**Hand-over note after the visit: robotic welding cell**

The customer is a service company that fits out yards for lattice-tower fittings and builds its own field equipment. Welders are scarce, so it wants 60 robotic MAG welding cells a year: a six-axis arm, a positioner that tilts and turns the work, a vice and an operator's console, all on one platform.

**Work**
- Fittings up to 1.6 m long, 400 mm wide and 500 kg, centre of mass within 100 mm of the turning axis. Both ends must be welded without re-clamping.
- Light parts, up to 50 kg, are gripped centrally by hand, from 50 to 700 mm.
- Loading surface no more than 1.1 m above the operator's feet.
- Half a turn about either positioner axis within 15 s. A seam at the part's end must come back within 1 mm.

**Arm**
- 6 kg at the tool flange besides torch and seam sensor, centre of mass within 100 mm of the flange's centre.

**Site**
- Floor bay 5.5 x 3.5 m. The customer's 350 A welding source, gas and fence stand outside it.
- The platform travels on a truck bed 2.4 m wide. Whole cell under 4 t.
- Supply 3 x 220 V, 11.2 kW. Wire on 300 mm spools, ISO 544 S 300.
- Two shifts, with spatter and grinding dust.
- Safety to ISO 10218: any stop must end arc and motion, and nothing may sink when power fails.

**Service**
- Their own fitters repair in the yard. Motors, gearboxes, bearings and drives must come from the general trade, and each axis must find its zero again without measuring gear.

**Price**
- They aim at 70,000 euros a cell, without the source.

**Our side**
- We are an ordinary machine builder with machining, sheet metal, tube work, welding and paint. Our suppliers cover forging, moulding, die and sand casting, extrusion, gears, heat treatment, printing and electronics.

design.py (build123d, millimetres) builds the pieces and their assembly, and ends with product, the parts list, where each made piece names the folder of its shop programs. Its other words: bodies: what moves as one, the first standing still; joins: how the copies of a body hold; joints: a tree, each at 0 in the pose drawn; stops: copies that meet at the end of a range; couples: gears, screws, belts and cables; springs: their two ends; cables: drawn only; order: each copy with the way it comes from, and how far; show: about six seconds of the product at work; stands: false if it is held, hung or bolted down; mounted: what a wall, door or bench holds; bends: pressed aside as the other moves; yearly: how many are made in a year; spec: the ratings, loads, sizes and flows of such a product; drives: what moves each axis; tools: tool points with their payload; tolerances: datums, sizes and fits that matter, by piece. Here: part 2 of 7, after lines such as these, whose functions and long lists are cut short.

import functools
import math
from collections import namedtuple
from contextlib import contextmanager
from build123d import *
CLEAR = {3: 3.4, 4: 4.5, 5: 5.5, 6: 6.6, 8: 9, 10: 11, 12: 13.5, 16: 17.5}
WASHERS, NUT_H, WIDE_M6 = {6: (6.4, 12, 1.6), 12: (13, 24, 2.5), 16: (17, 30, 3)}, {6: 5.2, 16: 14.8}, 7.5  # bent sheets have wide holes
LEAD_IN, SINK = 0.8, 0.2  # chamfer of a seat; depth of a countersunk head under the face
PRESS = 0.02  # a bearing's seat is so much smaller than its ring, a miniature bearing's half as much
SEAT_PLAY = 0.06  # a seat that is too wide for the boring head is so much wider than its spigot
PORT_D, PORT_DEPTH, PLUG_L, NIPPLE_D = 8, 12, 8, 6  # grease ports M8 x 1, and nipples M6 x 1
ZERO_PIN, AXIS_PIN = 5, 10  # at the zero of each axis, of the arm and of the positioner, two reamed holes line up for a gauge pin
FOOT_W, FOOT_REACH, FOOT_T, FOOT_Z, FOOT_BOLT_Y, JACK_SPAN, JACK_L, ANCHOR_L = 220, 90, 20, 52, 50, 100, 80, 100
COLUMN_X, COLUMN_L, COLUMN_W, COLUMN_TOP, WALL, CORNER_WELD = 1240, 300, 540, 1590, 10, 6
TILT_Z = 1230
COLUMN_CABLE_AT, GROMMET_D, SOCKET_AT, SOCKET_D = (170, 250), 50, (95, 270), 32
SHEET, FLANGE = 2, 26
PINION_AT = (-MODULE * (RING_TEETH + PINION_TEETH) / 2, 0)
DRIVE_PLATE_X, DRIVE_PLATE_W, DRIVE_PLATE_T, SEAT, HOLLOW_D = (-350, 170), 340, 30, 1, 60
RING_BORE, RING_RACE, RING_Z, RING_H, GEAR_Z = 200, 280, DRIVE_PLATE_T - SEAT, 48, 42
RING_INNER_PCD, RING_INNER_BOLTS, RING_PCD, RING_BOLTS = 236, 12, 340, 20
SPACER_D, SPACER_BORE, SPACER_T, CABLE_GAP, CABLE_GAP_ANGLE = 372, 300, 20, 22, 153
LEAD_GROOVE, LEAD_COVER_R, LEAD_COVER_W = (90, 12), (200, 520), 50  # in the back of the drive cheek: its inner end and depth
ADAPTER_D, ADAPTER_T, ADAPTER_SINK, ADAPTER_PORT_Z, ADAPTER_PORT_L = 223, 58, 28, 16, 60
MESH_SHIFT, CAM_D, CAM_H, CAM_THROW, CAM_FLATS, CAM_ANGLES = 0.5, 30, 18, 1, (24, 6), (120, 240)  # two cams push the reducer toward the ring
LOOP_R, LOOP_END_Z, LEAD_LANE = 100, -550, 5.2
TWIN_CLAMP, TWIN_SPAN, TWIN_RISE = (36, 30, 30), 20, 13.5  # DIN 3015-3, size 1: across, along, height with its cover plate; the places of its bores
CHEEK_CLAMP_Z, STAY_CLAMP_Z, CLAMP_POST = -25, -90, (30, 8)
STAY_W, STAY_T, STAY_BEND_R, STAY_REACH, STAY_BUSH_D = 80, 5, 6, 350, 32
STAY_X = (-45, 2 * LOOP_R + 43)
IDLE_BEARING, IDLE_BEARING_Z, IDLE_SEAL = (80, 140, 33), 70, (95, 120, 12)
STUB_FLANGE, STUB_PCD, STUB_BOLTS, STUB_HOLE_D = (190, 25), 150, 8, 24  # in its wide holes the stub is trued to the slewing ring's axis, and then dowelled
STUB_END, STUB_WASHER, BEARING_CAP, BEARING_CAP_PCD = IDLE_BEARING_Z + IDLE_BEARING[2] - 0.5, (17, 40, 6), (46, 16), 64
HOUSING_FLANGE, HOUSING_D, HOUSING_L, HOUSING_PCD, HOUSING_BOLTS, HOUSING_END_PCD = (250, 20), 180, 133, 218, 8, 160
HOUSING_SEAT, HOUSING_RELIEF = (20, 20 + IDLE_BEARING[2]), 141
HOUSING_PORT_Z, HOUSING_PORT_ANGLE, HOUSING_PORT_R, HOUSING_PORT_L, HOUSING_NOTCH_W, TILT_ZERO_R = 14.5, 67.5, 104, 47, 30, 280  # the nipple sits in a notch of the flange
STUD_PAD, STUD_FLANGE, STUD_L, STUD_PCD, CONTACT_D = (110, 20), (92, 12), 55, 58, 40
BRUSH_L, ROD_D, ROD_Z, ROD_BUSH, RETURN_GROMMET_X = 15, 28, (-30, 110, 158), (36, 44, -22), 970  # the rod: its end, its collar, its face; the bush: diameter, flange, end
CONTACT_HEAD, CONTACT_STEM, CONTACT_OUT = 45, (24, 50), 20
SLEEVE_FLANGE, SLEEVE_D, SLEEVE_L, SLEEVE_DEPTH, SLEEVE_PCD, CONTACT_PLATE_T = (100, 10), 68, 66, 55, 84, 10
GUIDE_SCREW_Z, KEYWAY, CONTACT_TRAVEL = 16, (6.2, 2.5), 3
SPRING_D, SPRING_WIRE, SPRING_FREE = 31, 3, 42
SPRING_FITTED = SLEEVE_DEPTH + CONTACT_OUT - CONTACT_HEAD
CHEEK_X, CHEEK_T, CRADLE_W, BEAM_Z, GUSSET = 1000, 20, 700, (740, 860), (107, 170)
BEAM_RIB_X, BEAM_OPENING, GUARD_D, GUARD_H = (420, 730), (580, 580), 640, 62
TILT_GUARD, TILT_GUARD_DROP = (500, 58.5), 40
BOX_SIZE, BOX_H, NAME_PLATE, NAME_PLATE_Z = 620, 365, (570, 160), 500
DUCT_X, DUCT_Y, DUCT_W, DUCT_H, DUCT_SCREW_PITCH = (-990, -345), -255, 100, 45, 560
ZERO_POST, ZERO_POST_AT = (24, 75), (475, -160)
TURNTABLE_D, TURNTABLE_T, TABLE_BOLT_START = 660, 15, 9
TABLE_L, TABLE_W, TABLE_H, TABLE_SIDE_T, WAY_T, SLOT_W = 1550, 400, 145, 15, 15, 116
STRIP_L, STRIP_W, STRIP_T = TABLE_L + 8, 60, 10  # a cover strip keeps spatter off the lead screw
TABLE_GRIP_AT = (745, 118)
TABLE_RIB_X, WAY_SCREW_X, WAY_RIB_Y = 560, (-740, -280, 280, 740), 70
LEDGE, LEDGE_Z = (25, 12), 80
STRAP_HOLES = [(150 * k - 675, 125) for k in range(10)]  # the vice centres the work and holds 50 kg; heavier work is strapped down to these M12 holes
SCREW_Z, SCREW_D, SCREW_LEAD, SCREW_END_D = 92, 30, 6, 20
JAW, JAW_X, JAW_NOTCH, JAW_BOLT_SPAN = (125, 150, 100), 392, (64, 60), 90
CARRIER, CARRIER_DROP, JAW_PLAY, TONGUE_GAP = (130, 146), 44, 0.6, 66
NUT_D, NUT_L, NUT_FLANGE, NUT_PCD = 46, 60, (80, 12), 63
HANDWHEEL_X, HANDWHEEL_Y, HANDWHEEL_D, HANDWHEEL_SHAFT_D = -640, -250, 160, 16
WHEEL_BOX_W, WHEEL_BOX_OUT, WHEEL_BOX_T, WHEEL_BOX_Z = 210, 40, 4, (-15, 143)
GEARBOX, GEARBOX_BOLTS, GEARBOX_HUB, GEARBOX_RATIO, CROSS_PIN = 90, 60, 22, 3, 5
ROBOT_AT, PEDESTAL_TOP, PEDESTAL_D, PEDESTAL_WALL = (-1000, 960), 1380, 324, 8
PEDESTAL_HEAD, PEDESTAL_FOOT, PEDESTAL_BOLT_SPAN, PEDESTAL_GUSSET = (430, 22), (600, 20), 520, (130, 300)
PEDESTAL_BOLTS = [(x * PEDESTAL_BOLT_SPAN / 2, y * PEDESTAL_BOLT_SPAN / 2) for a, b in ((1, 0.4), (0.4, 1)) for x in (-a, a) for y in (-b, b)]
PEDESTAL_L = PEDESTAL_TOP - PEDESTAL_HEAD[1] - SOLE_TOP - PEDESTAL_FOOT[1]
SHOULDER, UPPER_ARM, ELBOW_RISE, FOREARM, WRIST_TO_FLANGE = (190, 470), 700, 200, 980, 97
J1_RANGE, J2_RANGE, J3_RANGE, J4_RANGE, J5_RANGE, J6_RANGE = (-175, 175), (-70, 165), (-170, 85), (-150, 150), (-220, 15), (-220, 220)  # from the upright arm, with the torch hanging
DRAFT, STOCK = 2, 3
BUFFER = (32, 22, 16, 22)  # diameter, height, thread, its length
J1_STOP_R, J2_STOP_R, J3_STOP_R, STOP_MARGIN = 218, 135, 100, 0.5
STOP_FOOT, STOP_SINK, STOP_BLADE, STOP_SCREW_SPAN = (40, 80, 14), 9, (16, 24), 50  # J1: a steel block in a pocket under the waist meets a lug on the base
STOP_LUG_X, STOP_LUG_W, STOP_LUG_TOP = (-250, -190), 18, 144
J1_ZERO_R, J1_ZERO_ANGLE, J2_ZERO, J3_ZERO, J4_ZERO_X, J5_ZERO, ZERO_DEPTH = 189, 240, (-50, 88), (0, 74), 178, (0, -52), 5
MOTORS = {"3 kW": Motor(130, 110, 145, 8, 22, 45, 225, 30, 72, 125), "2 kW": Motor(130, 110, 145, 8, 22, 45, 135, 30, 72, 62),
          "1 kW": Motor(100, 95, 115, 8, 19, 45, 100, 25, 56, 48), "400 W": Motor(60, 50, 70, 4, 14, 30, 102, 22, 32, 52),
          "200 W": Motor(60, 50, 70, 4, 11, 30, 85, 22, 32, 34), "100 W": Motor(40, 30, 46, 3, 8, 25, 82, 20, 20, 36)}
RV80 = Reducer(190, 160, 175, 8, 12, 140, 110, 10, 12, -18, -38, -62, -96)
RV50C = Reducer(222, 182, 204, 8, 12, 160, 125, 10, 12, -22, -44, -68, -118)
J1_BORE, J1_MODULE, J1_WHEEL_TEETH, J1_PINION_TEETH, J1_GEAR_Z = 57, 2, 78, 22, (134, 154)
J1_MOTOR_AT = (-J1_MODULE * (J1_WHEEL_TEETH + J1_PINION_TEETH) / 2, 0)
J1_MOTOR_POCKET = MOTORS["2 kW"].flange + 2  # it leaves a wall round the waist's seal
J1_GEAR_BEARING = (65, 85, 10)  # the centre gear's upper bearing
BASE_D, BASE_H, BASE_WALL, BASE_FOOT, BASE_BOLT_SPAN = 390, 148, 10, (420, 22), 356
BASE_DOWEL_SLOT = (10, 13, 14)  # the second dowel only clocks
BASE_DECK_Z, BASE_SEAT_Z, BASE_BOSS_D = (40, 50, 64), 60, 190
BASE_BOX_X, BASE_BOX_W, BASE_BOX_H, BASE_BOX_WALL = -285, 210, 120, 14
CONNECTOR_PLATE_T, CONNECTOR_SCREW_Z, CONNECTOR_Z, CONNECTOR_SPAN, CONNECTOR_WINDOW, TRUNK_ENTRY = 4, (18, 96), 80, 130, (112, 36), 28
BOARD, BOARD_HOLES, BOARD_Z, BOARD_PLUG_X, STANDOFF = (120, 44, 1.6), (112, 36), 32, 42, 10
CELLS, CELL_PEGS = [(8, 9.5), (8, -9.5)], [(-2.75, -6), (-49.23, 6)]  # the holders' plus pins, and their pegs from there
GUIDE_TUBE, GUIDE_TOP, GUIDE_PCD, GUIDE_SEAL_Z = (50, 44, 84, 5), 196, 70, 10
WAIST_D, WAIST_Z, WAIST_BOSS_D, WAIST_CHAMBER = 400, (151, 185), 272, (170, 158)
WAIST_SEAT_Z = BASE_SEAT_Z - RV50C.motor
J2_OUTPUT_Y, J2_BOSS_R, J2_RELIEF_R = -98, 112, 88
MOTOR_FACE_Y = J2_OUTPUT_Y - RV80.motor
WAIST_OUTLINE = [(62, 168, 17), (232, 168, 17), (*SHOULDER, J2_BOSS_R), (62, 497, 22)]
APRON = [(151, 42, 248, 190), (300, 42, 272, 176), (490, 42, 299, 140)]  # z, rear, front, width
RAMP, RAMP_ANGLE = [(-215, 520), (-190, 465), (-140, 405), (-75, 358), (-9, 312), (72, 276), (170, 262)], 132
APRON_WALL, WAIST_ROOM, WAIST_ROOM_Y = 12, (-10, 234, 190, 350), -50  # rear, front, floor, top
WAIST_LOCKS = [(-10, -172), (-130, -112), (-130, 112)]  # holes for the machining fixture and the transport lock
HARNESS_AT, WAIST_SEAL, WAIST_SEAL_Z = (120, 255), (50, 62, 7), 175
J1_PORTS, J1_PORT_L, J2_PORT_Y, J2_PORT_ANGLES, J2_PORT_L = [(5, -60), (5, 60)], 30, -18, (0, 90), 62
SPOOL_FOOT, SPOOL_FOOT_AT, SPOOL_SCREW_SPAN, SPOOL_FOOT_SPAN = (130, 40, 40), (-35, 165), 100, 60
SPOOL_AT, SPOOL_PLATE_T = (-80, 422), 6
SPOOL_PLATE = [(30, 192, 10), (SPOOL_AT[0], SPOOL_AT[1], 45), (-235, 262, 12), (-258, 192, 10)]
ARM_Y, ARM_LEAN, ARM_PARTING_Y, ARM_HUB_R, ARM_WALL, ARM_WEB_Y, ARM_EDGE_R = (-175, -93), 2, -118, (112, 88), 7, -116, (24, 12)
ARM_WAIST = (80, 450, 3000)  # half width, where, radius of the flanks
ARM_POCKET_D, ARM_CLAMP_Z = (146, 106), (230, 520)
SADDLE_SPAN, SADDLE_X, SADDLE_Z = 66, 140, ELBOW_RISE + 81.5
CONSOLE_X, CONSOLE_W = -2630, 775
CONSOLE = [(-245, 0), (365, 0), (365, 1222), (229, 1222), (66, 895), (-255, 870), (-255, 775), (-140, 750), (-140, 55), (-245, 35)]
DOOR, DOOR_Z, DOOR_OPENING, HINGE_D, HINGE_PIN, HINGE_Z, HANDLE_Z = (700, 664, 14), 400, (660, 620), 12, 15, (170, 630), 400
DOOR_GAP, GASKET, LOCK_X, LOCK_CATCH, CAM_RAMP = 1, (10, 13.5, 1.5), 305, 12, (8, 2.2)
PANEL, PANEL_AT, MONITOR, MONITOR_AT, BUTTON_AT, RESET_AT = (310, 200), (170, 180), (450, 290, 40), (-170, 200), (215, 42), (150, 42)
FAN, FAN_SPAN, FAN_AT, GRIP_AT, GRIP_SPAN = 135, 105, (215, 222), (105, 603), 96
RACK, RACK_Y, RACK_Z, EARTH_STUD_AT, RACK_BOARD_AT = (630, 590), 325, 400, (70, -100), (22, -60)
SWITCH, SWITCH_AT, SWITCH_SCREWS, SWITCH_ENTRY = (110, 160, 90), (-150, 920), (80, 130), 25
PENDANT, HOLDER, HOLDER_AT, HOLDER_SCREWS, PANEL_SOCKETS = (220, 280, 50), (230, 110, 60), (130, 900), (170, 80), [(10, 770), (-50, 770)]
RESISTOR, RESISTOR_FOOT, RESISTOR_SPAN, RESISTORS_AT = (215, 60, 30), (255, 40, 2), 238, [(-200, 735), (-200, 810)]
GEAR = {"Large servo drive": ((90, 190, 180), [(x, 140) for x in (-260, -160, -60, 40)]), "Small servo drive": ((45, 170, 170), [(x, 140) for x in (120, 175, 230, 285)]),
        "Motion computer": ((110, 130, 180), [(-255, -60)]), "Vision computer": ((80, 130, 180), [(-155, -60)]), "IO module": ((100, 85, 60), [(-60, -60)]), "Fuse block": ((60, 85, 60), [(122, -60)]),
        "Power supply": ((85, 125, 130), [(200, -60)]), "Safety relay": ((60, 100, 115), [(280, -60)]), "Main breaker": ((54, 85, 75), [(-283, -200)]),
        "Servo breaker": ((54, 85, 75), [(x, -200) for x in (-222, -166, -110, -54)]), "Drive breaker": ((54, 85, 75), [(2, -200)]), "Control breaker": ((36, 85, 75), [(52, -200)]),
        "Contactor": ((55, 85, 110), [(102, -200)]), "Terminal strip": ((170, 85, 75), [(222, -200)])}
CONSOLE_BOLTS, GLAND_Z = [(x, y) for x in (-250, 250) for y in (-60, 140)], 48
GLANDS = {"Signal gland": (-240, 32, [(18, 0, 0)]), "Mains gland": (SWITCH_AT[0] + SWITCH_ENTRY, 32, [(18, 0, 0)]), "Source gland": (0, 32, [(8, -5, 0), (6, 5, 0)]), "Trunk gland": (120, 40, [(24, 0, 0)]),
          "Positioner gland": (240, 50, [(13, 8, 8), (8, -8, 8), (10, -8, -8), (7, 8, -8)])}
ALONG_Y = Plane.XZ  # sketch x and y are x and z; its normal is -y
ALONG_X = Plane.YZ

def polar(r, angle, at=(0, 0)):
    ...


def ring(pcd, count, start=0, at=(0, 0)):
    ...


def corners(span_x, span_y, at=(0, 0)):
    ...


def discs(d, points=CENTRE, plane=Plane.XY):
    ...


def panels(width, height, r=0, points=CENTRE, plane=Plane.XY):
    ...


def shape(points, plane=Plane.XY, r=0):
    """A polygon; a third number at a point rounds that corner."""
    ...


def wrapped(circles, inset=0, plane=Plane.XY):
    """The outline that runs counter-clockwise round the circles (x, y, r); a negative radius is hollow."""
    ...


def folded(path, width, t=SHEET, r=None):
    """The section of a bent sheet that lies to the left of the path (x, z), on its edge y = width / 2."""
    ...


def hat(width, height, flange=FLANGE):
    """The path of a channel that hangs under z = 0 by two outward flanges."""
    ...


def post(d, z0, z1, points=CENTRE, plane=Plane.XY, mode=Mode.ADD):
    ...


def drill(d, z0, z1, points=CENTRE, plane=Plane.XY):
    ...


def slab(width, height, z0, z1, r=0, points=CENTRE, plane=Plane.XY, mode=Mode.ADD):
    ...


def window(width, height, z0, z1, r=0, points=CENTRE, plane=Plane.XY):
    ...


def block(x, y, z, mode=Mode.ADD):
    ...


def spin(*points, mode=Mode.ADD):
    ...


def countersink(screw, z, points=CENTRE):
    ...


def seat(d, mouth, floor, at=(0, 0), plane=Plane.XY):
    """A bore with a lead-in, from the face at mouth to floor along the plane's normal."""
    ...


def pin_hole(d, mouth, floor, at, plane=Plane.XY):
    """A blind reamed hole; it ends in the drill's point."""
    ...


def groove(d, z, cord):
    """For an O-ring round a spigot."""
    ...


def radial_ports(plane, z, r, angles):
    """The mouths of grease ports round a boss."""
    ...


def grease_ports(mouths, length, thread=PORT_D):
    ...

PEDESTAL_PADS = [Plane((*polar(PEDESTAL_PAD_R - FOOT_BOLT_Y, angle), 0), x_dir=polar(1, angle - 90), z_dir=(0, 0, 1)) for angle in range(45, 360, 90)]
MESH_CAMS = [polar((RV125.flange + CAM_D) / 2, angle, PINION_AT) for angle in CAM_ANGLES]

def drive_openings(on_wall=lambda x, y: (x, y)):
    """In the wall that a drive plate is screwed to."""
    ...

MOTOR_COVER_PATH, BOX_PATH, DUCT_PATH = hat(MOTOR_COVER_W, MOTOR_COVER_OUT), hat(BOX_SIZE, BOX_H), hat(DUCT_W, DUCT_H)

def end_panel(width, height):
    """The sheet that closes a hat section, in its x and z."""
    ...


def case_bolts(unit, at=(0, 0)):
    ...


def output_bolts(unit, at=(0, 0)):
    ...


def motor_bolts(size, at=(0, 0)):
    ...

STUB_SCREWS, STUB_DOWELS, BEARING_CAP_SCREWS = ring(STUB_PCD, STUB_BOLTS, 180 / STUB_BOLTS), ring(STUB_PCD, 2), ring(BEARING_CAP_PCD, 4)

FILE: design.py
HOUSING_PORTS = radial_ports(Plane.XY, HOUSING_PORT_Z, HOUSING_PORT_R, [HOUSING_PORT_ANGLE])


def make_bearing_housing():
    with BuildPart() as housing:
        spin((IDLE_SEAL[1], 0, LEAD_IN), (HOUSING_FLANGE[0], 0, 1), (*HOUSING_FLANGE, 1), (HOUSING_D, HOUSING_FLANGE[1]), (HOUSING_D, HOUSING_L, 1), (HOUSING_RELIEF, HOUSING_L, 1),
             (HOUSING_RELIEF, HOUSING_SEAT[1] + 3), (IDLE_BEARING[1] - PRESS, HOUSING_SEAT[1]), (IDLE_BEARING[1] - PRESS, HOUSING_SEAT[0]), (IDLE_SEAL[1], HOUSING_SEAT[0]))
        drill(CLEAR[12], 0, HOUSING_FLANGE[1], ring(HOUSING_PCD, HOUSING_BOLTS))
        drill(8, HOUSING_L - 20, HOUSING_L, ring(HOUSING_END_PCD, 4))
        window(2 * HOUSING_NOTCH_W, HOUSING_NOTCH_W, 0, HOUSING_FLANGE[1], 7, [(HOUSING_PORT_R + HOUSING_NOTCH_W, 0)], Plane.XY.rotated((0, 0, HOUSING_PORT_ANGLE)))
        grease_ports(HOUSING_PORTS, HOUSING_PORT_L, NIPPLE_D)
    return housing.part


def make_bearing_spacer():
    """It keeps the outer ring on its shoulder, and holds the seal that keeps the brush's dust out."""
    d, length = IDLE_BEARING[1] - 0.4, HOUSING_L - HOUSING_SEAT[1] - 0.1
    with BuildPart() as spacer:
        spin((IDLE_SEAL[1], 0, LEAD_IN), (d, 0, 0.5), (d, length, 0.5), (IDLE_SEAL[1], length))
    return spacer.part


def make_bearing_pad():
    with BuildPart() as pad:
        post(HOUSING_FLANGE[0] + 50, 0, 20)
        drill(HOUSING_D + 1, 0, 20)
        drill(12, 0, 20, ring(HOUSING_PCD, HOUSING_BOLTS))
    return pad.part


def make_contact_plate():
    with BuildPart() as plate:
        post(HOUSING_D, 0, CONTACT_PLATE_T)
        drill(HOLLOW_D, 0, CONTACT_PLATE_T)
        drill(CLEAR[8], 0, CONTACT_PLATE_T, ring(HOUSING_END_PCD, 4))
        drill(6, 0, CONTACT_PLATE_T, ring(SLEEVE_PCD, 4, 45))
    return plate.part


def make_return_stud():
    with BuildPart() as stud:
        spin((0, 0), (STUD_FLANGE[0], 0, 0.5), (*STUD_FLANGE, 0.5), (CONTACT_D, STUD_FLANGE[1]), (CONTACT_D, STUD_L, 1), (0, STUD_L))
        drill(CLEAR[8], 0, STUD_FLANGE[1], ring(STUD_PCD, 4))
    return stud.part


def make_return_rod():
    end, collar, face = ROD_Z
    with BuildPart() as rod:
        spin((0, end), (ROD_D - 0.1, end, 1), (ROD_D - 0.1, collar), (CONTACT_D, collar, 0.5), (CONTACT_D, face, 1), (0, face))
        drill(10, end, end + 24)
    return rod.part


def make_rod_bush():
    """It insulates the rod from the stub shaft."""
    d, flange, end = ROD_BUSH
    with BuildPart() as bush:
        spin((ROD_D, end), (d - 0.1, end, 0.5), (d - 0.1, STUB_END), (flange, STUB_END), (flange, ROD_Z[1], 0.5), (ROD_D, ROD_Z[1]))
    return bush.part


KEYWAY_END = GUIDE_SCREW_Z + CONTACT_OUT - CONTACT_TRAVEL - 3


def make_return_contact():
    """A sprung plunger; a screw in its keyway keeps it from turning with the stud."""
    end = CONTACT_HEAD + CONTACT_STEM[1]
    with BuildPart() as contact:
        spin((0, 0), (CONTACT_D - 0.2, 0, 1), (CONTACT_D - 0.2, CONTACT_HEAD, 1), (CONTACT_STEM[0], CONTACT_HEAD), (CONTACT_STEM[0], end, 1), (0, end))
        drill(10, end - 24, end)
        drill(10, 0, 18)
        window(KEYWAY[0], 30, CONTACT_D / 2 - KEYWAY[1], CONTACT_D, KEYWAY[0] / 2 - 0.01, [(0, KEYWAY_END + 15)], ALONG_X)
    return contact.part


def make_contact_sleeve():
    with BuildPart() as sleeve:
        spin((CONTACT_D, 0, LEAD_IN), (SLEEVE_FLANGE[0], 0, 0.5), (*SLEEVE_FLANGE, 0.5), (SLEEVE_D, SLEEVE_FLANGE[1]), (SLEEVE_D, SLEEVE_L, 1), (CONTACT_STEM[0] + 1, SLEEVE_L), (CONTACT_STEM[0] + 1, SLEEVE_DEPTH), (CONTACT_D, SLEEVE_DEPTH))
        drill(CLEAR[6], 0, SLEEVE_FLANGE[1], ring(SLEEVE_PCD, 4, 45))
        drill(6, 0, SLEEVE_D, [(0, GUIDE_SCREW_Z)], ALONG_X)
    return sleeve.part


def make_contact_spring():
    with BuildPart() as spring:
        post(SPRING_D, 0, SPRING_FITTED)
        drill(SPRING_D - 2 * SPRING_WIRE, 0, SPRING_FITTED)
    return spring.part


# ---------------------------------------------------------------- cradle

BEAM_INSIDE = CRADLE_W - 2 * WALL
BOX_SCREWS = [(side * (BOX_SIZE / 2 + 16), y) for side, ys in ((-1, (-140, 140, 290)), (1, (-290, 0, 290))) for y in ys]
DUCT_L = DUCT_X[1] - DUCT_X[0]
DUCT_SCREWS = corners(DUCT_W + 32, DUCT_SCREW_PITCH)


def cheek_outline():
    r, drop = CRADLE_W / 2, BEAM_Z[0] - TILT_Z
    with BuildSketch() as sketch:
        with BuildLine():
            Polyline((-r, 0), (-r, drop), (r, drop), (r, 0))
            ThreePointArc((r, 0), (0, r), (-r, 0))
        make_face()
    return sketch.sketch


LEAD_WAY = Plane.XY.rotated((0, 0, CABLE_GAP_ANGLE + 90))
LEAD_COVER_SCREWS = corners(LEAD_COVER_R[1] - LEAD_COVER_R[0] - 30, LEAD_COVER_W - 12, (sum(LEAD_COVER_R) / 2, 0))


def make_drive_cheek():
    """The rotate motor's leads lie in a groove in its back, clear of the pinion."""
    start, depth = LEAD_GROOVE
    with BuildPart() as cheek:
        extrude(cheek_outline(), CHEEK_T, (0, 0, 1))
        drill(CLEAR[16], 0, CHEEK_T, ring(RING_PCD, RING_BOLTS))
        window(CRADLE_W, CABLE_GAP, 0, depth, 10, [(start + CRADLE_W / 2, 0)], LEAD_WAY)
        drill(4, 0, 12, LEAD_COVER_SCREWS, LEAD_WAY)
    return cheek.part


def make_lead_cover():
    with BuildPart() as cover:
        slab(LEAD_COVER_R[1] - LEAD_COVER_R[0], LEAD_COVER_W, 0, SHEET, 4, [(sum(LEAD_COVER_R) / 2, 0)])
        drill(CLEAR[4], 0, SHEET, LEAD_COVER_SCREWS)
    return cover.part


CLAMP_POST_Y = (-TWIN_CLAMP[1] / 2, GEAR_Z + RING_H + SPACER_T - CHEEK_CLAMP_Z)


def make_clamp_post():
    """It reaches from the back of the drive cheek through the drive plate, and holds the leads' clamp on the tilt axis."""
    width, t = CLAMP_POST
    with BuildPart() as part:
        block((-width / 2, width / 2), CLAMP_POST_Y, (-t, 0))
        drill(6, -t, 0)
    return part.part


STAY_PATH = [(STAY_X[0], -STAY_REACH), (STAY_X[1], -STAY_REACH), (STAY_X[1], 0), (STAY_X[0], 0)]
STAY_SCREWS, STAY_STUDS = ([at for at in ring(SLEEVE_PCD, 4, 45) if at[0] * side > 0] for side in (1, -1))
STAY_BUSHES = [(0, 0), (2 * LOOP_R, 0)]


def make_lead_stay():
    """Two studs locate it on the back of the tilt drive plate, and two screws hold it. Both runs of the twist loop turn freely in its bushes."""
    with BuildPart() as stay:
        extrude(folded(STAY_PATH, STAY_W, STAY_T, STAY_BEND_R), STAY_W, (0, -1, 0))
        drill(HOLLOW_D, -STAY_T, 0)
        drill(CLEAR[6], -STAY_T, 0, STAY_SCREWS + STAY_STUDS)
        drill(STAY_BUSH_D, -STAY_REACH, STAY_T - STAY_REACH, STAY_BUSHES)
        drill(6, STAY_X[1] - STAY_T, STAY_X[1], [(0, STAY_CLAMP_Z)], ALONG_X)
    return stay.part


def make_idle_cheek():
    with BuildPart() as cheek:
        extrude(cheek_outline(), CHEEK_T, (0, 0, 1))
        drill(ROD_BUSH[0] + 12, 0, CHEEK_T)
        drill(STUB_HOLE_D, 0, CHEEK_T, STUB_SCREWS)
        drill(10, 0, CHEEK_T, STUB_DOWELS)
        drill(AXIS_PIN, 0, CHEEK_T, [(0, TILT_ZERO_R)])
    return cheek.part


def make_beam_side():
    low, top = BEAM_Z
    half = [(CHEEK_X, low), (CHEEK_X, top + GUSSET[1]), (CHEEK_X - 14, top + GUSSET[1]), (CHEEK_X - GUSSET[0], top, 15)]
    with BuildPart() as side:
        extrude(shape(half + [(-x, *rest) for x, *rest in half[::-1]]), WALL, (0, 0, 1))
    return side.part


def make_beam_top():
    with BuildPart() as top:
        slab(2 * CHEEK_X, BEAM_INSIDE, 0, WALL)
        drive_openings()
        drill(GROMMET_D, 0, WALL, [(RETURN_GROMMET_X, 0)])
    return top.part


def make_zero_post():
    """At the table's zero a gauge pin drops through way and bottom into it."""
    d, height = ZERO_POST
    with BuildPart() as part:
        spin((0, 0), (d, 0), (d, height, 1), (AXIS_PIN, height), (AXIS_PIN, height - 20), (0, height - 23))
    return part.part


def make_beam_bottom():
    with BuildPart() as bottom:
        slab(2 * CHEEK_X, BEAM_INSIDE, 0, WALL)
        window(*BEAM_OPENING, 0, WALL, 30, [(0, -20)])
        drill(ADAPTER_D + 6, 0, WALL, [PINION_AT])
        drill(CAM_D + 10, 0, WALL, MESH_CAMS)
        window(200, 300, 0, WALL, 60, [(side * sum(BEAM_RIB_X) / 2, 50) for side in (-1, 1)])
        drill(6, 0, WALL, BOX_SCREWS + [(sum(DUCT_X) / 2 + y, DUCT_Y + x) for x, y in DUCT_SCREWS])
    return bottom.part


def make_beam_rib():
    with BuildPart() as rib:
        slab(BEAM_INSIDE, BEAM_Z[1] - BEAM_Z[0] - 2 * WALL, 0, WALL, 10)
        drill(40, 0, WALL, [(-200, 0), (0, 0), (200, 0)])
    return rib.part


def rolled_guard(d, height):
    with BuildPart() as guard:
        post(d, 0, height)
        drill(d - 2 * SHEET, 0, height)
        window(0.5, 20, 0, height, points=[(0, d / 2)])
    return guard.part


def make_gear_guard():
    return rolled_guard(GUARD_D, GUARD_H)


def make_tilt_guard():
    return rolled_guard(*TILT_GUARD)


def make_drive_box():
    with BuildPart() as box:
        extrude(folded(BOX_PATH, BOX_SIZE), BOX_SIZE, (0, -1, 0))
        drill(WIDE_M6, -SHEET, 0, BOX_SCREWS)
        window(60, 26, -BOX_SIZE / 2, -BOX_SIZE / 2 + SHEET, 12, [(DUCT_Y + 10, -28)], ALONG_X)  # cable way
    return box.part


def make_drive_box_panel():
    with BuildPart() as panel:
        extrude(end_panel(BOX_SIZE, BOX_H), SHEET, (0, 0, 1))
    return panel.part


def make_name_plate():
    with BuildPart() as plate:
        slab(*NAME_PLATE, 0, 1, 4)
    return plate.part


def make_cable_duct():
    with BuildPart() as duct:
        extrude(folded(DUCT_PATH, DUCT_L), DUCT_L, (0, -1, 0))
        drill(WIDE_M6, -SHEET, 0, DUCT_SCREWS)
    return duct.part


# ---------------------------------------------------------------- table and vice

TABLE_BOLTS = ring(RING_PCD, RING_BOLTS, TABLE_BOLT_START)
TABLE_INSIDE, SIDE_H = TABLE_W - 2 * TABLE_SIDE_T, TABLE_H - WALL
WAY_SCREWS = [(x, (TABLE_W - TABLE_SIDE_T) / 2) for x in WAY_SCREW_X] + [(x, WAY_RIB_Y) for x in (-TABLE_RIB_X, 0, TABLE_RIB_X)]
END_BUSH_PCD, END_BUSH_D = 50, 30


def make_turntable():
    with BuildPart() as disc:
        post(TURNTABLE_D, 0, TURNTABLE_T)
        drill(CLEAR[16], 0, TURNTABLE_T, TABLE_BOLTS)
    return disc.part


def make_stud_pad():
    """Its turned face stays bare for the weld current."""
    with BuildPart() as pad:
        post(STUD_PAD[0], 0, STUD_PAD[1])
        drill(8, 0, STUD_PAD[1], ring(STUD_PCD, 4))
    return pad.part


def make_table_bottom():
    with BuildPart() as bottom:
        slab(TABLE_L, TABLE_W, 0, WALL)
        drill(CLEAR[16], 0, WALL, TABLE_BOLTS)
        drill(200, 0, WALL)
        window(160, 260, 0, WALL, 40, [(-440, 0), (440, 0)])  # spatter falls through
        drill(CLEAR[8], 0, WALL, corners(GEARBOX_BOLTS, GEARBOX_BOLTS, (HANDWHEEL_X, 0)))
        drill(AXIS_PIN, 0, WALL, [ZERO_POST_AT])
    return bottom.part


def make_table_side():
    with BuildPart() as side:
        slab(TABLE_L, SIDE_H, 0, TABLE_SIDE_T, points=[(0, WALL + SIDE_H / 2)])
        drill(30, 0, TABLE_SIDE_T, [(HANDWHEEL_X, SCREW_Z)])
        drill(8, -TABLE_H, 20 - TABLE_H, [(x, TABLE_SIDE_T / 2) for x in WAY_SCREW_X], ALONG_Y)
    return side.part


def table_web():
    return panels(TABLE_INSIDE, SIDE_H, points=[(0, WALL + SIDE_H / 2)])


def make_table_rib():
    with BuildPart() as rib:
        extrude(table_web(), TABLE_SIDE_T)
        window(SCREW_D + 6, 2 * (TABLE_H - SCREW_Z) + SCREW_D + 6, 0, TABLE_SIDE_T, 17, [(0, TABLE_H)])
        drill(8, -TABLE_H, 20 - TABLE_H, [(y, TABLE_SIDE_T / 2) for y in (-WAY_RIB_Y, WAY_RIB_Y)], ALONG_Y)
    return rib.part


def make_table_end():
    with BuildPart() as end:
        extrude(table_web(), TABLE_SIDE_T)
        drill(END_BUSH_D + 1, 0, TABLE_SIDE_T, [(0, SCREW_Z)])
        drill(6, 0, TABLE_SIDE_T, ring(END_BUSH_PCD, 2, at=(0, SCREW_Z)))
        drill(8, -TABLE_H, 25 - TABLE_H, [(0, TABLE_SIDE_T / 2)], ALONG_Y)
    return end.part


LEDGE_L = TABLE_L / 2 - HANDWHEEL_X - WHEEL_BOX_W / 2 - 10


def make_table_ledge():
    with BuildPart() as ledge:
        slab(*LEDGE, 0, LEDGE_L, plane=ALONG_X)
    return ledge.part


def make_table_way():
    with BuildPart() as way:
        block((-TABLE_L / 2, TABLE_L / 2), (SLOT_W / 2, TABLE_W / 2 + 5), (0, WAY_T))
        drill(CLEAR[8], 0, WAY_T, WAY_SCREWS)
        countersink(8, WAY_T, WAY_SCREWS)
        drill(12, 0, WAY_T, STRAP_HOLES)
        drill(AXIS_PIN + 1, 0, WAY_T, [(-ZERO_POST_AT[0], -ZERO_POST_AT[1])])
        drill(CLEAR[6], 0, WAY_T, ring(GRIP_SPAN, 2, 90, (-TABLE_GRIP_AT[0], TABLE_GRIP_AT[1])))
    return way.part


STRIP_SCREWS = ring(TABLE_L - TABLE_SIDE_T, 2)


def make_cover_strip():
    with BuildPart() as strip:
        slab(STRIP_L, STRIP_W, 0, STRIP_T)
        drill(CLEAR[8], 0, STRIP_T, STRIP_SCREWS)
        countersink(8, STRIP_T, STRIP_SCREWS)
    return strip.part


WHEEL_BOX_PATH = [(-WHEEL_BOX_W / 2, 0), (-WHEEL_BOX_W / 2, -WHEEL_BOX_OUT), (WHEEL_BOX_W / 2, -WHEEL_BOX_OUT), (WHEEL_BOX_W / 2, 0)]
WHEEL_BOX_H, WHEEL_BOX_AT = WHEEL_BOX_Z[1] - WHEEL_BOX_Z[0], (0, sum(WHEEL_BOX_Z) / 2 - SCREW_Z)


def make_handwheel_bracket():
    with BuildPart() as bracket:
        extrude(folded(WHEEL_BOX_PATH, WHEEL_BOX_H, WHEEL_BOX_T, 5), WHEEL_BOX_H, (0, -1, 0))
        drill(END_BUSH_D + 3, -WHEEL_BOX_OUT, 0, [WHEEL_BOX_AT])  # the bush is set in line with the gearbox
        drill(8.4, -WHEEL_BOX_OUT, WHEEL_BOX_T - WHEEL_BOX_OUT, ring(END_BUSH_PCD, 2, at=WHEEL_BOX_AT))
    return bracket.part


def make_flange_bush():
    """z from the face that it sits on."""
    with BuildPart() as bush:
        spin((SCREW_END_D + 0.06, -15, 0.5), (END_BUSH_D, -15, 0.5), (END_BUSH_D, 0), (64, 0, 0.5), (64, 6, 0.5), (SCREW_END_D + 0.06, 6, 0.5))
        drill(CLEAR[6], 0, 6, ring(END_BUSH_PCD, 2))
    return bush.part


# Along the handwheel's shaft, from the lead screw's axis
SHAFT_FROM, SHAFT_PIN, WHEEL_AT = 30, GEARBOX / 2 + GEARBOX_HUB / 2, 8 - HANDWHEEL_Y
WHEEL_PIN, SHAFT_TO = WHEEL_AT + 8, WHEEL_AT + 26


def make_handwheel_shaft():
    d = HANDWHEEL_SHAFT_D - 0.02
    with BuildPart() as shaft:
        spin((0, SHAFT_FROM), (d, SHAFT_FROM, LEAD_IN), (d, GEARBOX / 2 + GEARBOX_HUB + 1), (SCREW_END_D, GEARBOX / 2 + GEARBOX_HUB + 1, 0.5), (SCREW_END_D, WHEEL_AT, 0.5), (d, WHEEL_AT), (d, SHAFT_TO, LEAD_IN), (0, SHAFT_TO))
        drill(CROSS_PIN, -20, 20, [(0, SHAFT_PIN), (0, WHEEL_PIN)], ALONG_Y)
    return shaft.part


JAW_BOLTS = [(0, -JAW_BOLT_SPAN / 2), (0, JAW_BOLT_SPAN / 2)]

def jaw(notched):
    with BuildPart() as part:
        slab(*JAW[:2], 0, JAW[2])
        if notched:
            window(JAW[0], JAW_NOTCH[0], JAW[2] - JAW_NOTCH[1], JAW[2])
        drill(CLEAR[12], 0, JAW[2], JAW_BOLTS)
        drill(19, 27, JAW[2], JAW_BOLTS)
    return part.part


def make_plain_jaw():
    return jaw(False)


def make_notched_jaw():
    return jaw(True)


def make_nut_carrier():
    """z from the lead screw's axis; its two tongues run between the ways and the cover strip, its shoulders under the ways."""
    shoulder, top = TABLE_H - SCREW_Z - JAW_PLAY, TABLE_H - SCREW_Z + WAY_T + 0.05
    with BuildPart() as carrier:
        slab(*CARRIER, -CARRIER_DROP, shoulder)
        slab(CARRIER[0], SLOT_W - 2 * JAW_PLAY, shoulder, top)
        window(CARRIER[0], TONGUE_GAP, shoulder, top)
        drill(SCREW_D + 4, -CARRIER[0] / 2, CARRIER[0] / 2, plane=ALONG_X)
        seat(NUT_D, CARRIER[0] / 2, CARRIER[0] / 2 - NUT_L, plane=ALONG_X)
        drill(6, CARRIER[0] / 2 - 16, CARRIER[0] / 2, ring(NUT_PCD, 4, 45), ALONG_X)
        drill(12, top - 29, top, JAW_BOLTS)
    return carrier.part


# ---------------------------------------------------------------- pedestal

def make_pedestal_tube():
    with BuildPart() as tube:
        post(PEDESTAL_D, 0, PEDESTAL_L)
        drill(PEDESTAL_D - 2 * PEDESTAL_WALL, 0, PEDESTAL_L)
    return tube.part


def make_pedestal_foot():
    with BuildPart() as foot:
        slab(PEDESTAL_FOOT[0] - 10, PEDESTAL_FOOT[0] - 10, 0, PEDESTAL_FOOT[1], 15)
        drill(40, 0, PEDESTAL_FOOT[1])  # drain
        drill(CLEAR[16], 0, PEDESTAL_FOOT[1], PEDESTAL_BOLTS)
        for pad in PEDESTAL_PADS:
            window(JACK_SPAN + 38, 38, 0, PEDESTAL_FOOT[1], 18, [(0, FOOT_BOLT_Y)], pad)
    return foot.part


BASE_BOLTS, BASE_DOWELS = corners(BASE_BOLT_SPAN, BASE_BOLT_SPAN), [(130, -185), (130, 185)]


def make_pedestal_head():
    with BuildPart() as head:
        slab(PEDESTAL_HEAD[0], PEDESTAL_HEAD[0], 0, PEDESTAL_HEAD[1], 15)
        drill(200, 0, PEDESTAL_HEAD[1])
        drill(16, 0, PEDESTAL_HEAD[1], BASE_BOLTS)
        drill(10, 0, PEDESTAL_HEAD[1], BASE_DOWELS)
    return head.part


def make_pedestal_gusset():
    with BuildPart() as gusset:
        extrude(shape([(12, 0), (PEDESTAL_GUSSET[0], 0), (PEDESTAL_GUSSET[0], 20), (20, PEDESTAL_GUSSET[1]), (0, PEDESTAL_GUSSET[1]), (0, 12)]), WALL, (0, 0, 1))
    return gusset.part


# ---------------------------------------------------------------- console: bent sheets have the cell's y as their x

CONSOLE_INSIDE = CONSOLE_W - 2 * SHEET
BACK_PATH = [(CONSOLE[0][0] + SHEET, 0), CONSOLE[1], (CONSOLE[2][0], CONSOLE[2][1] - SHEET)]
HOOD_PATH = [*CONSOLE[2:7], tuple(b + (a - b) * 0.01 for a, b in zip(CONSOLE[6], CONSOLE[7]))]
FRONT_PATH = [*CONSOLE[7:], CONSOLE[0]]
RACK_FLANGE_Y = CONSOLE[1][0] - SHEET
RACK_PATH = hat(RACK[1] - 2 * FLANGE, RACK_FLANGE_Y - RACK_Y)
RACK_SCREWS = corners(RACK[1] - 20, RACK[0] - 80)
SLOPE_UP = Vector(CONSOLE[3][0] - CONSOLE[4][0], 0, CONSOLE[3][1] - CONSOLE[4][1]).normalized()
SLOPE = Plane((CONSOLE[4][0], 0, CONSOLE[4][1]), x_dir=(0, -1, 0), z_dir=(-SLOPE_UP.Z, 0, SLOPE_UP.X))
PANEL_SCREWS, MONITOR_SCREWS = corners(PANEL[0] - 18, PANEL[1] - 18, PANEL_AT), corners(100, 100, MONITOR_AT)  # VESA 100


def make_console_side():
    with BuildPart() as side:
        extrude(shape(CONSOLE, r=2 * SHEET), SHEET, (0, 0, 1))
        drill(FAN - 22, 0, SHEET, [FAN_AT])
        drill(CLEAR[4], 0, SHEET, corners(FAN_SPAN, FAN_SPAN, FAN_AT))
        drill(CLEAR[6], 0, SHEET, ring(GRIP_SPAN, 2, at=GRIP_AT))
    return side.part


def make_console_back():
    with BuildPart() as back:
        extrude(folded(BACK_PATH, CONSOLE_INSIDE), CONSOLE_INSIDE, (0, -1, 0))
        drill(WIDE_M6, 0, SHEET, [(y, -x) for x, y in CONSOLE_BOLTS])
        for x, thread, _ in GLANDS.values():
            drill(thread + 0.5, RACK_FLANGE_Y, CONSOLE[1][0], [(-x, GLAND_Z)], ALONG_X)
        drill(CLEAR[6], RACK_FLANGE_Y, CONSOLE[1][0], [(y, RACK_Z + x) for x, y in RACK_SCREWS], ALONG_X)
        drill(CLEAR[4], RACK_FLANGE_Y, CONSOLE[1][0], [(-x, z) for x, z in corners(*SWITCH_SCREWS, SWITCH_AT) + corners(*HOLDER_SCREWS, HOLDER_AT)], ALONG_X)
        drill(22.5, RACK_FLANGE_Y, CONSOLE[1][0], [(-x, z) for x, z in PANEL_SOCKETS], ALONG_X)
        drill(CLEAR[6], RACK_FLANGE_Y, CONSOLE[1][0], [(-x, z) for at in RESISTORS_AT for x, z in ring(RESISTOR_SPAN, 2, at=at)], ALONG_X)
    return back.part


def make_console_hood():
    with BuildPart() as hood:
        extrude(folded(HOOD_PATH, CONSOLE_INSIDE), CONSOLE_INSIDE, (0, -1, 0))
        window(PANEL[0] - 36, PANEL[1] - 36, -SHEET, 0, 3, [PANEL_AT], SLOPE)
        drill(CLEAR[4], -SHEET, 0, PANEL_SCREWS + MONITOR_SCREWS, SLOPE)
        drill(22.5, -SHEET, 0, [BUTTON_AT, RESET_AT, MONITOR_AT], SLOPE)
    return hood.part


def make_console_front():
    with BuildPart() as front:
        extrude(folded(FRONT_PATH, CONSOLE_INSIDE), CONSOLE_INSIDE, (0, -1, 0))
        window(*DOOR_OPENING, CONSOLE[7][0], CONSOLE[7][0] + SHEET, 10, [(0, DOOR_Z)], ALONG_X)
    return front.part


DOOR_PATH = [(-DOOR[0] / 2, 0), (-DOOR[0] / 2, -DOOR[2]), (DOOR[0] / 2, -DOOR[2]), (DOOR[0] / 2, 0)]


def make_console_door():
    with BuildPart() as door:
        extrude(folded(DOOR_PATH, DOOR[1]), DOOR[1], (0, -1, 0))
        drill(CLEAR[6], -DOOR[2], 0, ring(GRIP_SPAN, 2, 90, (20, DOOR_Z - HANDLE_Z)))
        drill(22.5, -DOOR[2], 0, [(LOCK_X, 0)])
    return door.part


def gear_screws(name, at):
    return [(at[0], at[1] + side * (GEAR[name][0][1] / 2 + 8)) for side in (-1, 1)]


GEAR_SCREWS = [spot for name, (_, spots) in GEAR.items() for at in spots for spot in gear_screws(name, at)]


def make_console_rack():
    """Its x runs up the console, its y to the right."""
    with BuildPart() as rack:
        extrude(folded(RACK_PATH, RACK[0]), RACK[0], (0, -1, 0))
        drill(CLEAR[6], RACK_Y - RACK_FLANGE_Y, 0, [*RACK_SCREWS, EARTH_STUD_AT[::-1]])
        drill(5.4, RACK_Y - RACK_FLANGE_Y, 0, [(z, x) for x, z in GEAR_SCREWS])  # for M4 clinch nuts
        drill(3, RACK_Y - RACK_FLANGE_Y, 0, corners(*BOARD_HOLES, RACK_BOARD_AT[::-1]))
    return rack.part


# ---------------------------------------------------------------- the arm: each casting has a skin, a room inside, and the faces that are cut

def stop_angle(r, buffer):
    """How far apart two buffers stand on this radius when the joint is at the end of its range."""
    return 2 * math.degrees(math.asin(buffer[0] / 2 / r)) + STOP_MARGIN


def stop_at(r, angle, at=(0, 0)):
    """x and z at an angle forward from upright."""
    return polar(r, 90 - angle, at)


J2_STOPS = [stop_at(J2_STOP_R, end + side * stop_angle(J2_STOP_R, BUFFER), SHOULDER) for end, side in zip(J2_RANGE, (-1, 1))]
J3_STOPS = [stop_at(J3_STOP_R, 180 - end - side * stop_angle(J3_STOP_R, BUFFER)) for end, side in zip(J3_RANGE, (-1, 1))]
ARM_STOPS = [(0, J2_STOP_R), (0, UPPER_ARM - J3_STOP_R)]
CONNECTOR_SCREWS = [(side * (BASE_BOX_W / 2 - BASE_BOX_WALL / 2 - 2), z) for side in (-1, 1) for z in CONNECTOR_SCREW_Z]
J1_ZERO, STOP_SCREWS = polar(J1_ZERO_R, J1_ZERO_ANGLE), ring(STOP_SCREW_SPAN, 2, 90)


def taper(height):
    return height * math.tan(math.radians(DRAFT))


@functools.cache
def base_skin():
    """Parted at its underside."""
    _, web, high = BASE_DECK_Z
    inside, rear = BASE_D - 2 * BASE_WALL, BASE_BOX_X - STOCK - 2
    with BuildPart() as base:
        extrude(panels(BASE_FOOT[0], BASE_FOOT[0], 32, plane=Plane.XY.offset(-STOCK)), BASE_FOOT[1] + STOCK + 2, taper=DRAFT)
        spin((0, 0), (BASE_D + 4, 0), (BASE_D + 4 - taper(BASE_H), BASE_H, 2), (0, BASE_H))
        extrude(panels(-rear, BASE_BOX_W, 6, [(rear / 2, 0)], Plane.XY.offset(-STOCK)), BASE_BOX_H + STOCK, taper=1)
        extrude(panels(STOP_LUG_X[1] - STOP_LUG_X[0], STOP_LUG_W, 3, [(sum(STOP_LUG_X) / 2, 0)], Plane.XY.offset(BASE_BOX_H - 4)), STOP_LUG_TOP - BASE_BOX_H + 4, taper=DRAFT)
        spin((0, high), (BASE_BOSS_D, high), (BASE_BOSS_D + 40, web), (inside - 8, web, 4), (inside - 2, BASE_H), (0, BASE_H), mode=Mode.SUBTRACT)
    return base.part


@functools.cache
def base_room():
    """One core: the hollow under the deck, and the tunnel to the connector."""
    low, inside, tunnel = BASE_DECK_Z[0], BASE_D - 2 * BASE_WALL, BASE_BOX_W - 2 * BASE_BOX_WALL - 4
    with BuildPart() as room:
        spin((0, -35), (inside - 4, -35), (inside, -STOCK), (inside - 4, low - STOCK, 4), (0, low - STOCK))
        for length, width, x, top in ((120, tunnel, -BASE_D / 2 - 60, BASE_BOX_H - BASE_BOX_WALL), (80, tunnel - 30, -BASE_D / 2, low - 7)):
            for z in (-35, top):
                extrude(panels(length, width, 6, [(x, 0)], Plane.XY.offset(-STOCK)), abs(z + STOCK), (0, 0, z), taper=DRAFT)
    return room.part


def make_arm_base():
    with BuildPart() as base:
        add(base_skin())
        add(base_room(), mode=Mode.SUBTRACT)
        block((-400, 400), (-300, 300), (-10, 0), Mode.SUBTRACT)
        block((-400, BASE_BOX_X), (-300, 300), (0, BASE_H), Mode.SUBTRACT)
        seat(RV50C.out + SEAT_PLAY, BASE_DECK_Z[2], BASE_SEAT_Z)
        drill(RV50C.out, 0, BASE_DECK_Z[0])
        seat(GUIDE_TUBE[0] + 0.1, BASE_DECK_Z[0], BASE_H)
        drill(CLEAR[10], 0, BASE_H, output_bolts(RV50C))
        drill(4, BASE_DECK_Z[0], BASE_DECK_Z[0] + 12, ring(GUIDE_PCD, 3))
        drill(36, BASE_FOOT[1], BASE_H, BASE_BOLTS)
        drill(CLEAR[16], 0, BASE_H, BASE_BOLTS)
        drill(10, 0, BASE_DOWEL_SLOT[2], BASE_DOWELS[:1])
        window(*BASE_DOWEL_SLOT[:2], 0, BASE_DOWEL_SLOT[2], 4.99, BASE_DOWELS[1:])
        pin_hole(ZERO_PIN, BASE_H, BASE_H - 2 * ZERO_DEPTH, J1_ZERO)
        drill(5, BASE_BOX_X, BASE_BOX_X + 14, CONNECTOR_SCREWS, ALONG_X)
    return base.part


BOARD_SCREWS = corners(*BOARD_HOLES, (0, BOARD_Z))


def make_connector_plate():
    with BuildPart() as plate:
        slab(BASE_BOX_W - 2, BASE_BOX_H - 2, 0, CONNECTOR_PLATE_T, 4, [(0, BASE_BOX_H / 2 + 1)])
        window(*CONNECTOR_WINDOW, 0, CONNECTOR_PLATE_T, 3, [(0, CONNECTOR_Z)])  # Han 24 B cut-out
        drill(CLEAR[5], 0, CONNECTOR_PLATE_T, CONNECTOR_SCREWS)
        drill(4, 0, CONNECTOR_PLATE_T, corners(CONNECTOR_SPAN, 32, (0, CONNECTOR_Z)))
        drill(3, 0, CONNECTOR_PLATE_T, BOARD_SCREWS)
    return plate.part


def make_battery_board():
    with BuildPart() as board:
        slab(*BOARD[:2], 0, BOARD[2], 2)
        drill(3.2, 0, BOARD[2], corners(*BOARD_HOLES))
        drill(2.65, 0, BOARD[2], [(x + dx, y + dy) for x, y in CELLS for dx, dy in CELL_PEGS])
    return board.part


def make_cable_guide():
    """Keeps the harness off the centre gear, and the grease in; z from the underside of the base's deck."""
    d, bore, flange, t = GUIDE_TUBE
    top = GUIDE_TOP - BASE_DECK_Z[0]
    with BuildPart() as guide:
        spin((bore, -t, 1), (flange, -t, 0.5), (flange, 0, 0.5), (d, 0), (d, top, 0.5), (bore, top, 1))
        drill(CLEAR[4], -t, 0, ring(GUIDE_PCD, 3))
        groove(d, GUIDE_SEAL_Z, 1.5)
    return guide.part


J1_FLANGE_Z, STOP_Z, J1_BEARING_TOP = BASE_SEAT_Z - RV50C.back, WAIST_Z[0] + STOP_SINK, WAIST_CHAMBER[1] + J1_GEAR_BEARING[2]
J2_CASE_Y = J2_OUTPUT_Y - RV80.back
SPOOL_FOOT_SCREWS = ring(SPOOL_FOOT_SPAN, 2, at=SPOOL_FOOT_AT)
J1_MOUTHS = [Plane.XY.offset(WAIST_Z[1] - 1).shift_origin((x, y, WAIST_Z[1] - 1)) for x, y in J1_PORTS]
J2_MOUTHS = radial_ports(ALONG_Y.shift_origin((SHOULDER[0], 0, SHOULDER[1])), -J2_PORT_Y, J2_BOSS_R - 0.5, J2_PORT_ANGLES)


def drafted_slab(low, high):
    """All that lies between two faces which lean together from the parting at y = 0."""
    lean = 250 * math.tan(math.radians(1.1))
    return shape([(-250, low + lean), (0, low), (250, low + lean), (250, high - lean), (0, high), (-250, high - lean)], ALONG_X.offset(-300))


def apron_section(z, rear, front, width):
    with BuildSketch(Plane.XY.offset(z)) as sketch:
        with BuildLine():
            Polyline((front, 0), (rear, 0), (rear + 8, width))
            Bezier((rear + 8, width), (rear + 0.55 * (front - rear), 0.92 * width), (front - 0.06 * (front - rear), 0.5 * width), (front, 0))
        make_face()
    return sketch.sketch


def ramp_section():
    """The scoop that sweeps down from the shoulder, seen along RAMP_ANGLE less 90 degrees."""
    with BuildSketch(Plane.XZ.rotated((0, 0, RAMP_ANGLE))) as sketch:
        with BuildLine():
            Spline(*RAMP)
            Polyline(RAMP[-1], (RAMP[-1][0], 600), (RAMP[0][0], 600), RAMP[0])
        make_face()
    return sketch.sketch


@functools.cache
def waist_skin():
    """Parted at y = 0: the shoulder's slab on one side, the swept apron round the motor on the other."""
    with BuildPart() as apron:
        loft([apron_section(*row) for row in APRON])
        extrude(ramp_section(), 400, both=True, mode=Mode.SUBTRACT)
        extrude(discs(2 * J2_RELIEF_R, [SHOULDER], ALONG_Y), 200, (0, 1, 0), taper=-DRAFT, mode=Mode.SUBTRACT)
        extrude(drafted_slab(WAIST_Z[0], 620), 700, (1, 0, 0), mode=Mode.INTERSECT)
    with BuildPart() as disc:
        post(WAIST_D, WAIST_Z[0], WAIST_Z[1])
        extrude(drafted_slab(*WAIST_Z), 600, (1, 0, 0), mode=Mode.INTERSECT)
    with BuildPart() as boss:
        post(WAIST_BOSS_D, 80, WAIST_Z[0] + 10)
        extrude(drafted_slab(J1_FLANGE_Z - STOCK - 3, 200), 600, (1, 0, 0), mode=Mode.INTERSECT)
    with BuildPart() as waist:
        extrude(wrapped(WAIST_OUTLINE, plane=ALONG_Y), STOCK - J2_CASE_Y, (0, -1, 0), taper=DRAFT)
        fillet(waist.faces().sort_by(Axis.Y)[0].edges(), 9)
        add([apron.part, disc.part, boss.part])
    return waist.part


@functools.cache
def waist_room():
    """One core: the hollow of the apron, and a pocket in the slab."""
    rear, front, floor, top = WAIST_ROOM
    with BuildPart() as room:
        loft([apron_section(z, back - 20, ahead - APRON_WALL - 2, width - APRON_WALL) for z, back, ahead, width in APRON])
        block((-100, 400), (-10, 300), (100, floor), Mode.SUBTRACT)
        slab(front - rear, top - floor, 0, -WAIST_ROOM_Y, 20, [((front + rear) / 2, (top + floor) / 2)], ALONG_Y)
        post(BUFFER[0] + 8, -WAIST_ROOM_Y - 20, -WAIST_ROOM_Y, J2_STOPS[1:], ALONG_Y, Mode.SUBTRACT)
        post(GROMMET_D, 40, 100, [HARNESS_AT], ALONG_Y)
    return room.part


def make_waist():
    motor = MOTORS["2 kW"]
    with BuildPart() as waist:
        add(waist_skin())
        add(waist_room(), mode=Mode.SUBTRACT)
        # J1: reducer seat, gear chamber and motor seat
        drill(WAIST_BOSS_D + 10, 80, J1_FLANGE_Z)
        seat(RV50C.spigot + SEAT_PLAY, J1_FLANGE_Z, BASE_SEAT_Z - RV50C.length + 1)
        drill(WAIST_CHAMBER[0], J1_FLANGE_Z, WAIST_CHAMBER[1])
        seat(J1_GEAR_BEARING[1] - PRESS, WAIST_CHAMBER[1], J1_BEARING_TOP)
        drill(J1_GEAR_BEARING[1] - 6, J1_BEARING_TOP, J1_BEARING_TOP + 2)
        drill(WAIST_SEAL[1], J1_FLANGE_Z, WAIST_Z[1])
        drill(8, J1_FLANGE_Z, J1_FLANGE_Z + 20, case_bolts(RV50C))
        window(J1_MOTOR_POCKET, J1_MOTOR_POCKET, WAIST_SEAT_Z, WAIST_Z[1], 11, [J1_MOTOR_AT])
        seat(motor.pilot + SEAT_PLAY, WAIST_SEAT_Z, WAIST_SEAT_Z - 6, J1_MOTOR_AT)
        drill(56, J1_GEAR_Z[0] - 4, WAIST_SEAT_Z, [J1_MOTOR_AT])
        drill(8, WAIST_SEAT_Z - 17, WAIST_SEAT_Z, motor_bolts("2 kW", J1_MOTOR_AT))
        window(STOP_FOOT[0] + 0.1, STOP_FOOT[1] + 0.1, WAIST_Z[0] - 1, STOP_Z, 11, [(J1_STOP_R, 0)])
        drill(10, STOP_Z, STOP_Z + 24, [(J1_STOP_R + x, y) for x, y in STOP_SCREWS])
        drill(ZERO_PIN, *WAIST_Z, [J1_ZERO])
        window(SPOOL_FOOT[0] + 14, 100, WAIST_SEAT_Z, WAIST_Z[1], 11, [(SPOOL_FOOT_AT[0], SPOOL_FOOT_AT[1] + 22)])
        drill(8, WAIST_SEAT_Z - 16, WAIST_SEAT_Z, SPOOL_FOOT_SCREWS)
        drill(CLEAR[8], WAIST_Z[0], WAIST_Z[1], WAIST_LOCKS)
        grease_ports(J1_MOUTHS, J1_PORT_L)
        # J2: reducer seat and motor seat
        block((30, 320), (-80, J2_CASE_Y), (WAIST_ROOM[2] + 10, 600), Mode.SUBTRACT)
        seat(RV80.spigot, -J2_CASE_Y, RV80.length - J2_OUTPUT_Y - 1, SHOULDER, ALONG_Y)
        drill(2 * J2_RELIEF_R - 1, 0, -MOTOR_FACE_Y, [SHOULDER], ALONG_Y)
        seat(motor.pilot, -MOTOR_FACE_Y, -J2_CASE_Y, SHOULDER, ALONG_Y)
        drill(8, -J2_CASE_Y - 20, -J2_CASE_Y, case_bolts(RV80, SHOULDER), ALONG_Y)
        drill(BUFFER[2], -J2_CASE_Y - BUFFER[3] - 3, -J2_CASE_Y, J2_STOPS, ALONG_Y)
        pin_hole(ZERO_PIN, -J2_CASE_Y, -J2_CASE_Y - 2 * ZERO_DEPTH, (SHOULDER[0] + J2_ZERO[0], SHOULDER[1] + J2_ZERO[1]), ALONG_Y)
        grease_ports(J2_MOUTHS, J2_PORT_L)
        drill(8, -MOTOR_FACE_Y, 20 - MOTOR_FACE_Y, motor_bolts("2 kW", SHOULDER), ALONG_Y)
    return waist.part


def make_stop_block():
    """z down from the floor of its pocket."""
    (length, width, t), (blade, drop) = STOP_FOOT, STOP_BLADE
    with BuildPart() as stop:
        slab(length, width, 0, t, 11)
        slab(length, blade, t, t + drop)
        drill(CLEAR[10], 0, t, STOP_SCREWS)
        countersink(10, t, STOP_SCREWS)
    return stop.part


def make_spool_foot():
    with BuildPart() as foot:
        slab(*SPOOL_FOOT[:2], 0, SPOOL_FOOT[2])
        drill(CLEAR[8], 0, SPOOL_FOOT[2], ring(SPOOL_FOOT_SPAN, 2))
        drill(10, -SPOOL_FOOT[1] / 2, 25 - SPOOL_FOOT[1] / 2, ring(SPOOL_SCREW_SPAN, 2, at=(0, 24)), ALONG_Y)
    return foot.part


SPOOL_SCREWS, HUB_SCREWS = ring(SPOOL_SCREW_SPAN, 2, at=(SPOOL_FOOT_AT[0], WAIST_SEAT_Z + 24)), ring(60, 3, 90, SPOOL_AT)


def make_spool_plate():
    with BuildPart() as plate:
        extrude(wrapped(SPOOL_PLATE), SPOOL_PLATE_T, (0, 0, 1))
        drill(CLEAR[10], 0, SPOOL_PLATE_T, SPOOL_SCREWS)
        drill(CLEAR[6], 0, SPOOL_PLATE_T, HUB_SCREWS)
    return plate.part


ARM_HUBS, ARM_ZEROS = [(0, 0), (0, UPPER_ARM)], [J2_ZERO, (J3_ZERO[0], UPPER_ARM + J3_ZERO[1])]
ARM_FACE = Plane((0, ARM_Y[0], 0), x_dir=(1, 0, 0), z_dir=(0, *polar(1, 180 - ARM_LEAN)))  # the outer face, which leans in toward the elbow
ARM_FLANK_X = ARM_WAIST[0] + ARM_WAIST[2]
ARM_OUTLINE = [(0, 0, ARM_HUB_R[0]), (ARM_FLANK_X, ARM_WAIST[1], -ARM_WAIST[2]), (0, UPPER_ARM, ARM_HUB_R[1] + 2), (-ARM_FLANK_X, ARM_WAIST[1], -ARM_WAIST[2])]
ARM_CLAMP_SCREWS = [(x, z) for z in ARM_CLAMP_Z for x, _ in ring(SADDLE_SPAN, 2)]


def pillow(inset):
    """The upper arm, or its inside: a crowned slab that leans in from the parting."""
    with BuildPart() as part:
        for y in (ARM_Y[0] - 10, ARM_Y[1] - inset):
            extrude(wrapped(ARM_OUTLINE, inset, ALONG_Y.offset(-ARM_PARTING_Y)), abs(y - ARM_PARTING_Y), (0, y - ARM_PARTING_Y, 0), taper=DRAFT)
        split(bisect_by=ARM_FACE.offset(-inset), keep=Keep.BOTTOM)
        for end, radius in zip((0, -1), ARM_EDGE_R):
            fillet(part.faces().filter_by(GeomType.PLANE).sort_by(SortBy.AREA)[-2:].sort_by(Axis.Y)[end].edges(), radius - inset)
    return part.part


@functools.cache
def upper_arm_skin():
    return pillow(0)


@functools.cache
def upper_arm_room():
    """One core, which rests in the two pockets over the output screws."""
    with BuildPart() as room:
        add(pillow(ARM_WALL))
        for hub, d, stop in zip(ARM_HUBS, ARM_POCKET_D, ARM_STOPS):
            extrude(discs(d + 10, [hub], ALONG_Y.offset(STOCK - ARM_WEB_Y)), 30, (0, 1, 0), taper=-35, mode=Mode.SUBTRACT)
            extrude(discs(BUFFER[2] + 14, [stop], ALONG_Y.offset(-ARM_WEB_Y)), 30, (0, 1, 0), taper=-10, mode=Mode.SUBTRACT)
        extrude(discs(20, ARM_CLAMP_SCREWS, ARM_FACE.offset(-18)), 18, ARM_FACE.z_dir, taper=-10, mode=Mode.SUBTRACT)
        for hub, d in zip(ARM_HUBS, ARM_POCKET_D):
            post(d, 10 - ARM_WEB_Y, 30 - ARM_Y[0], [hub], ALONG_Y)
    return room.part
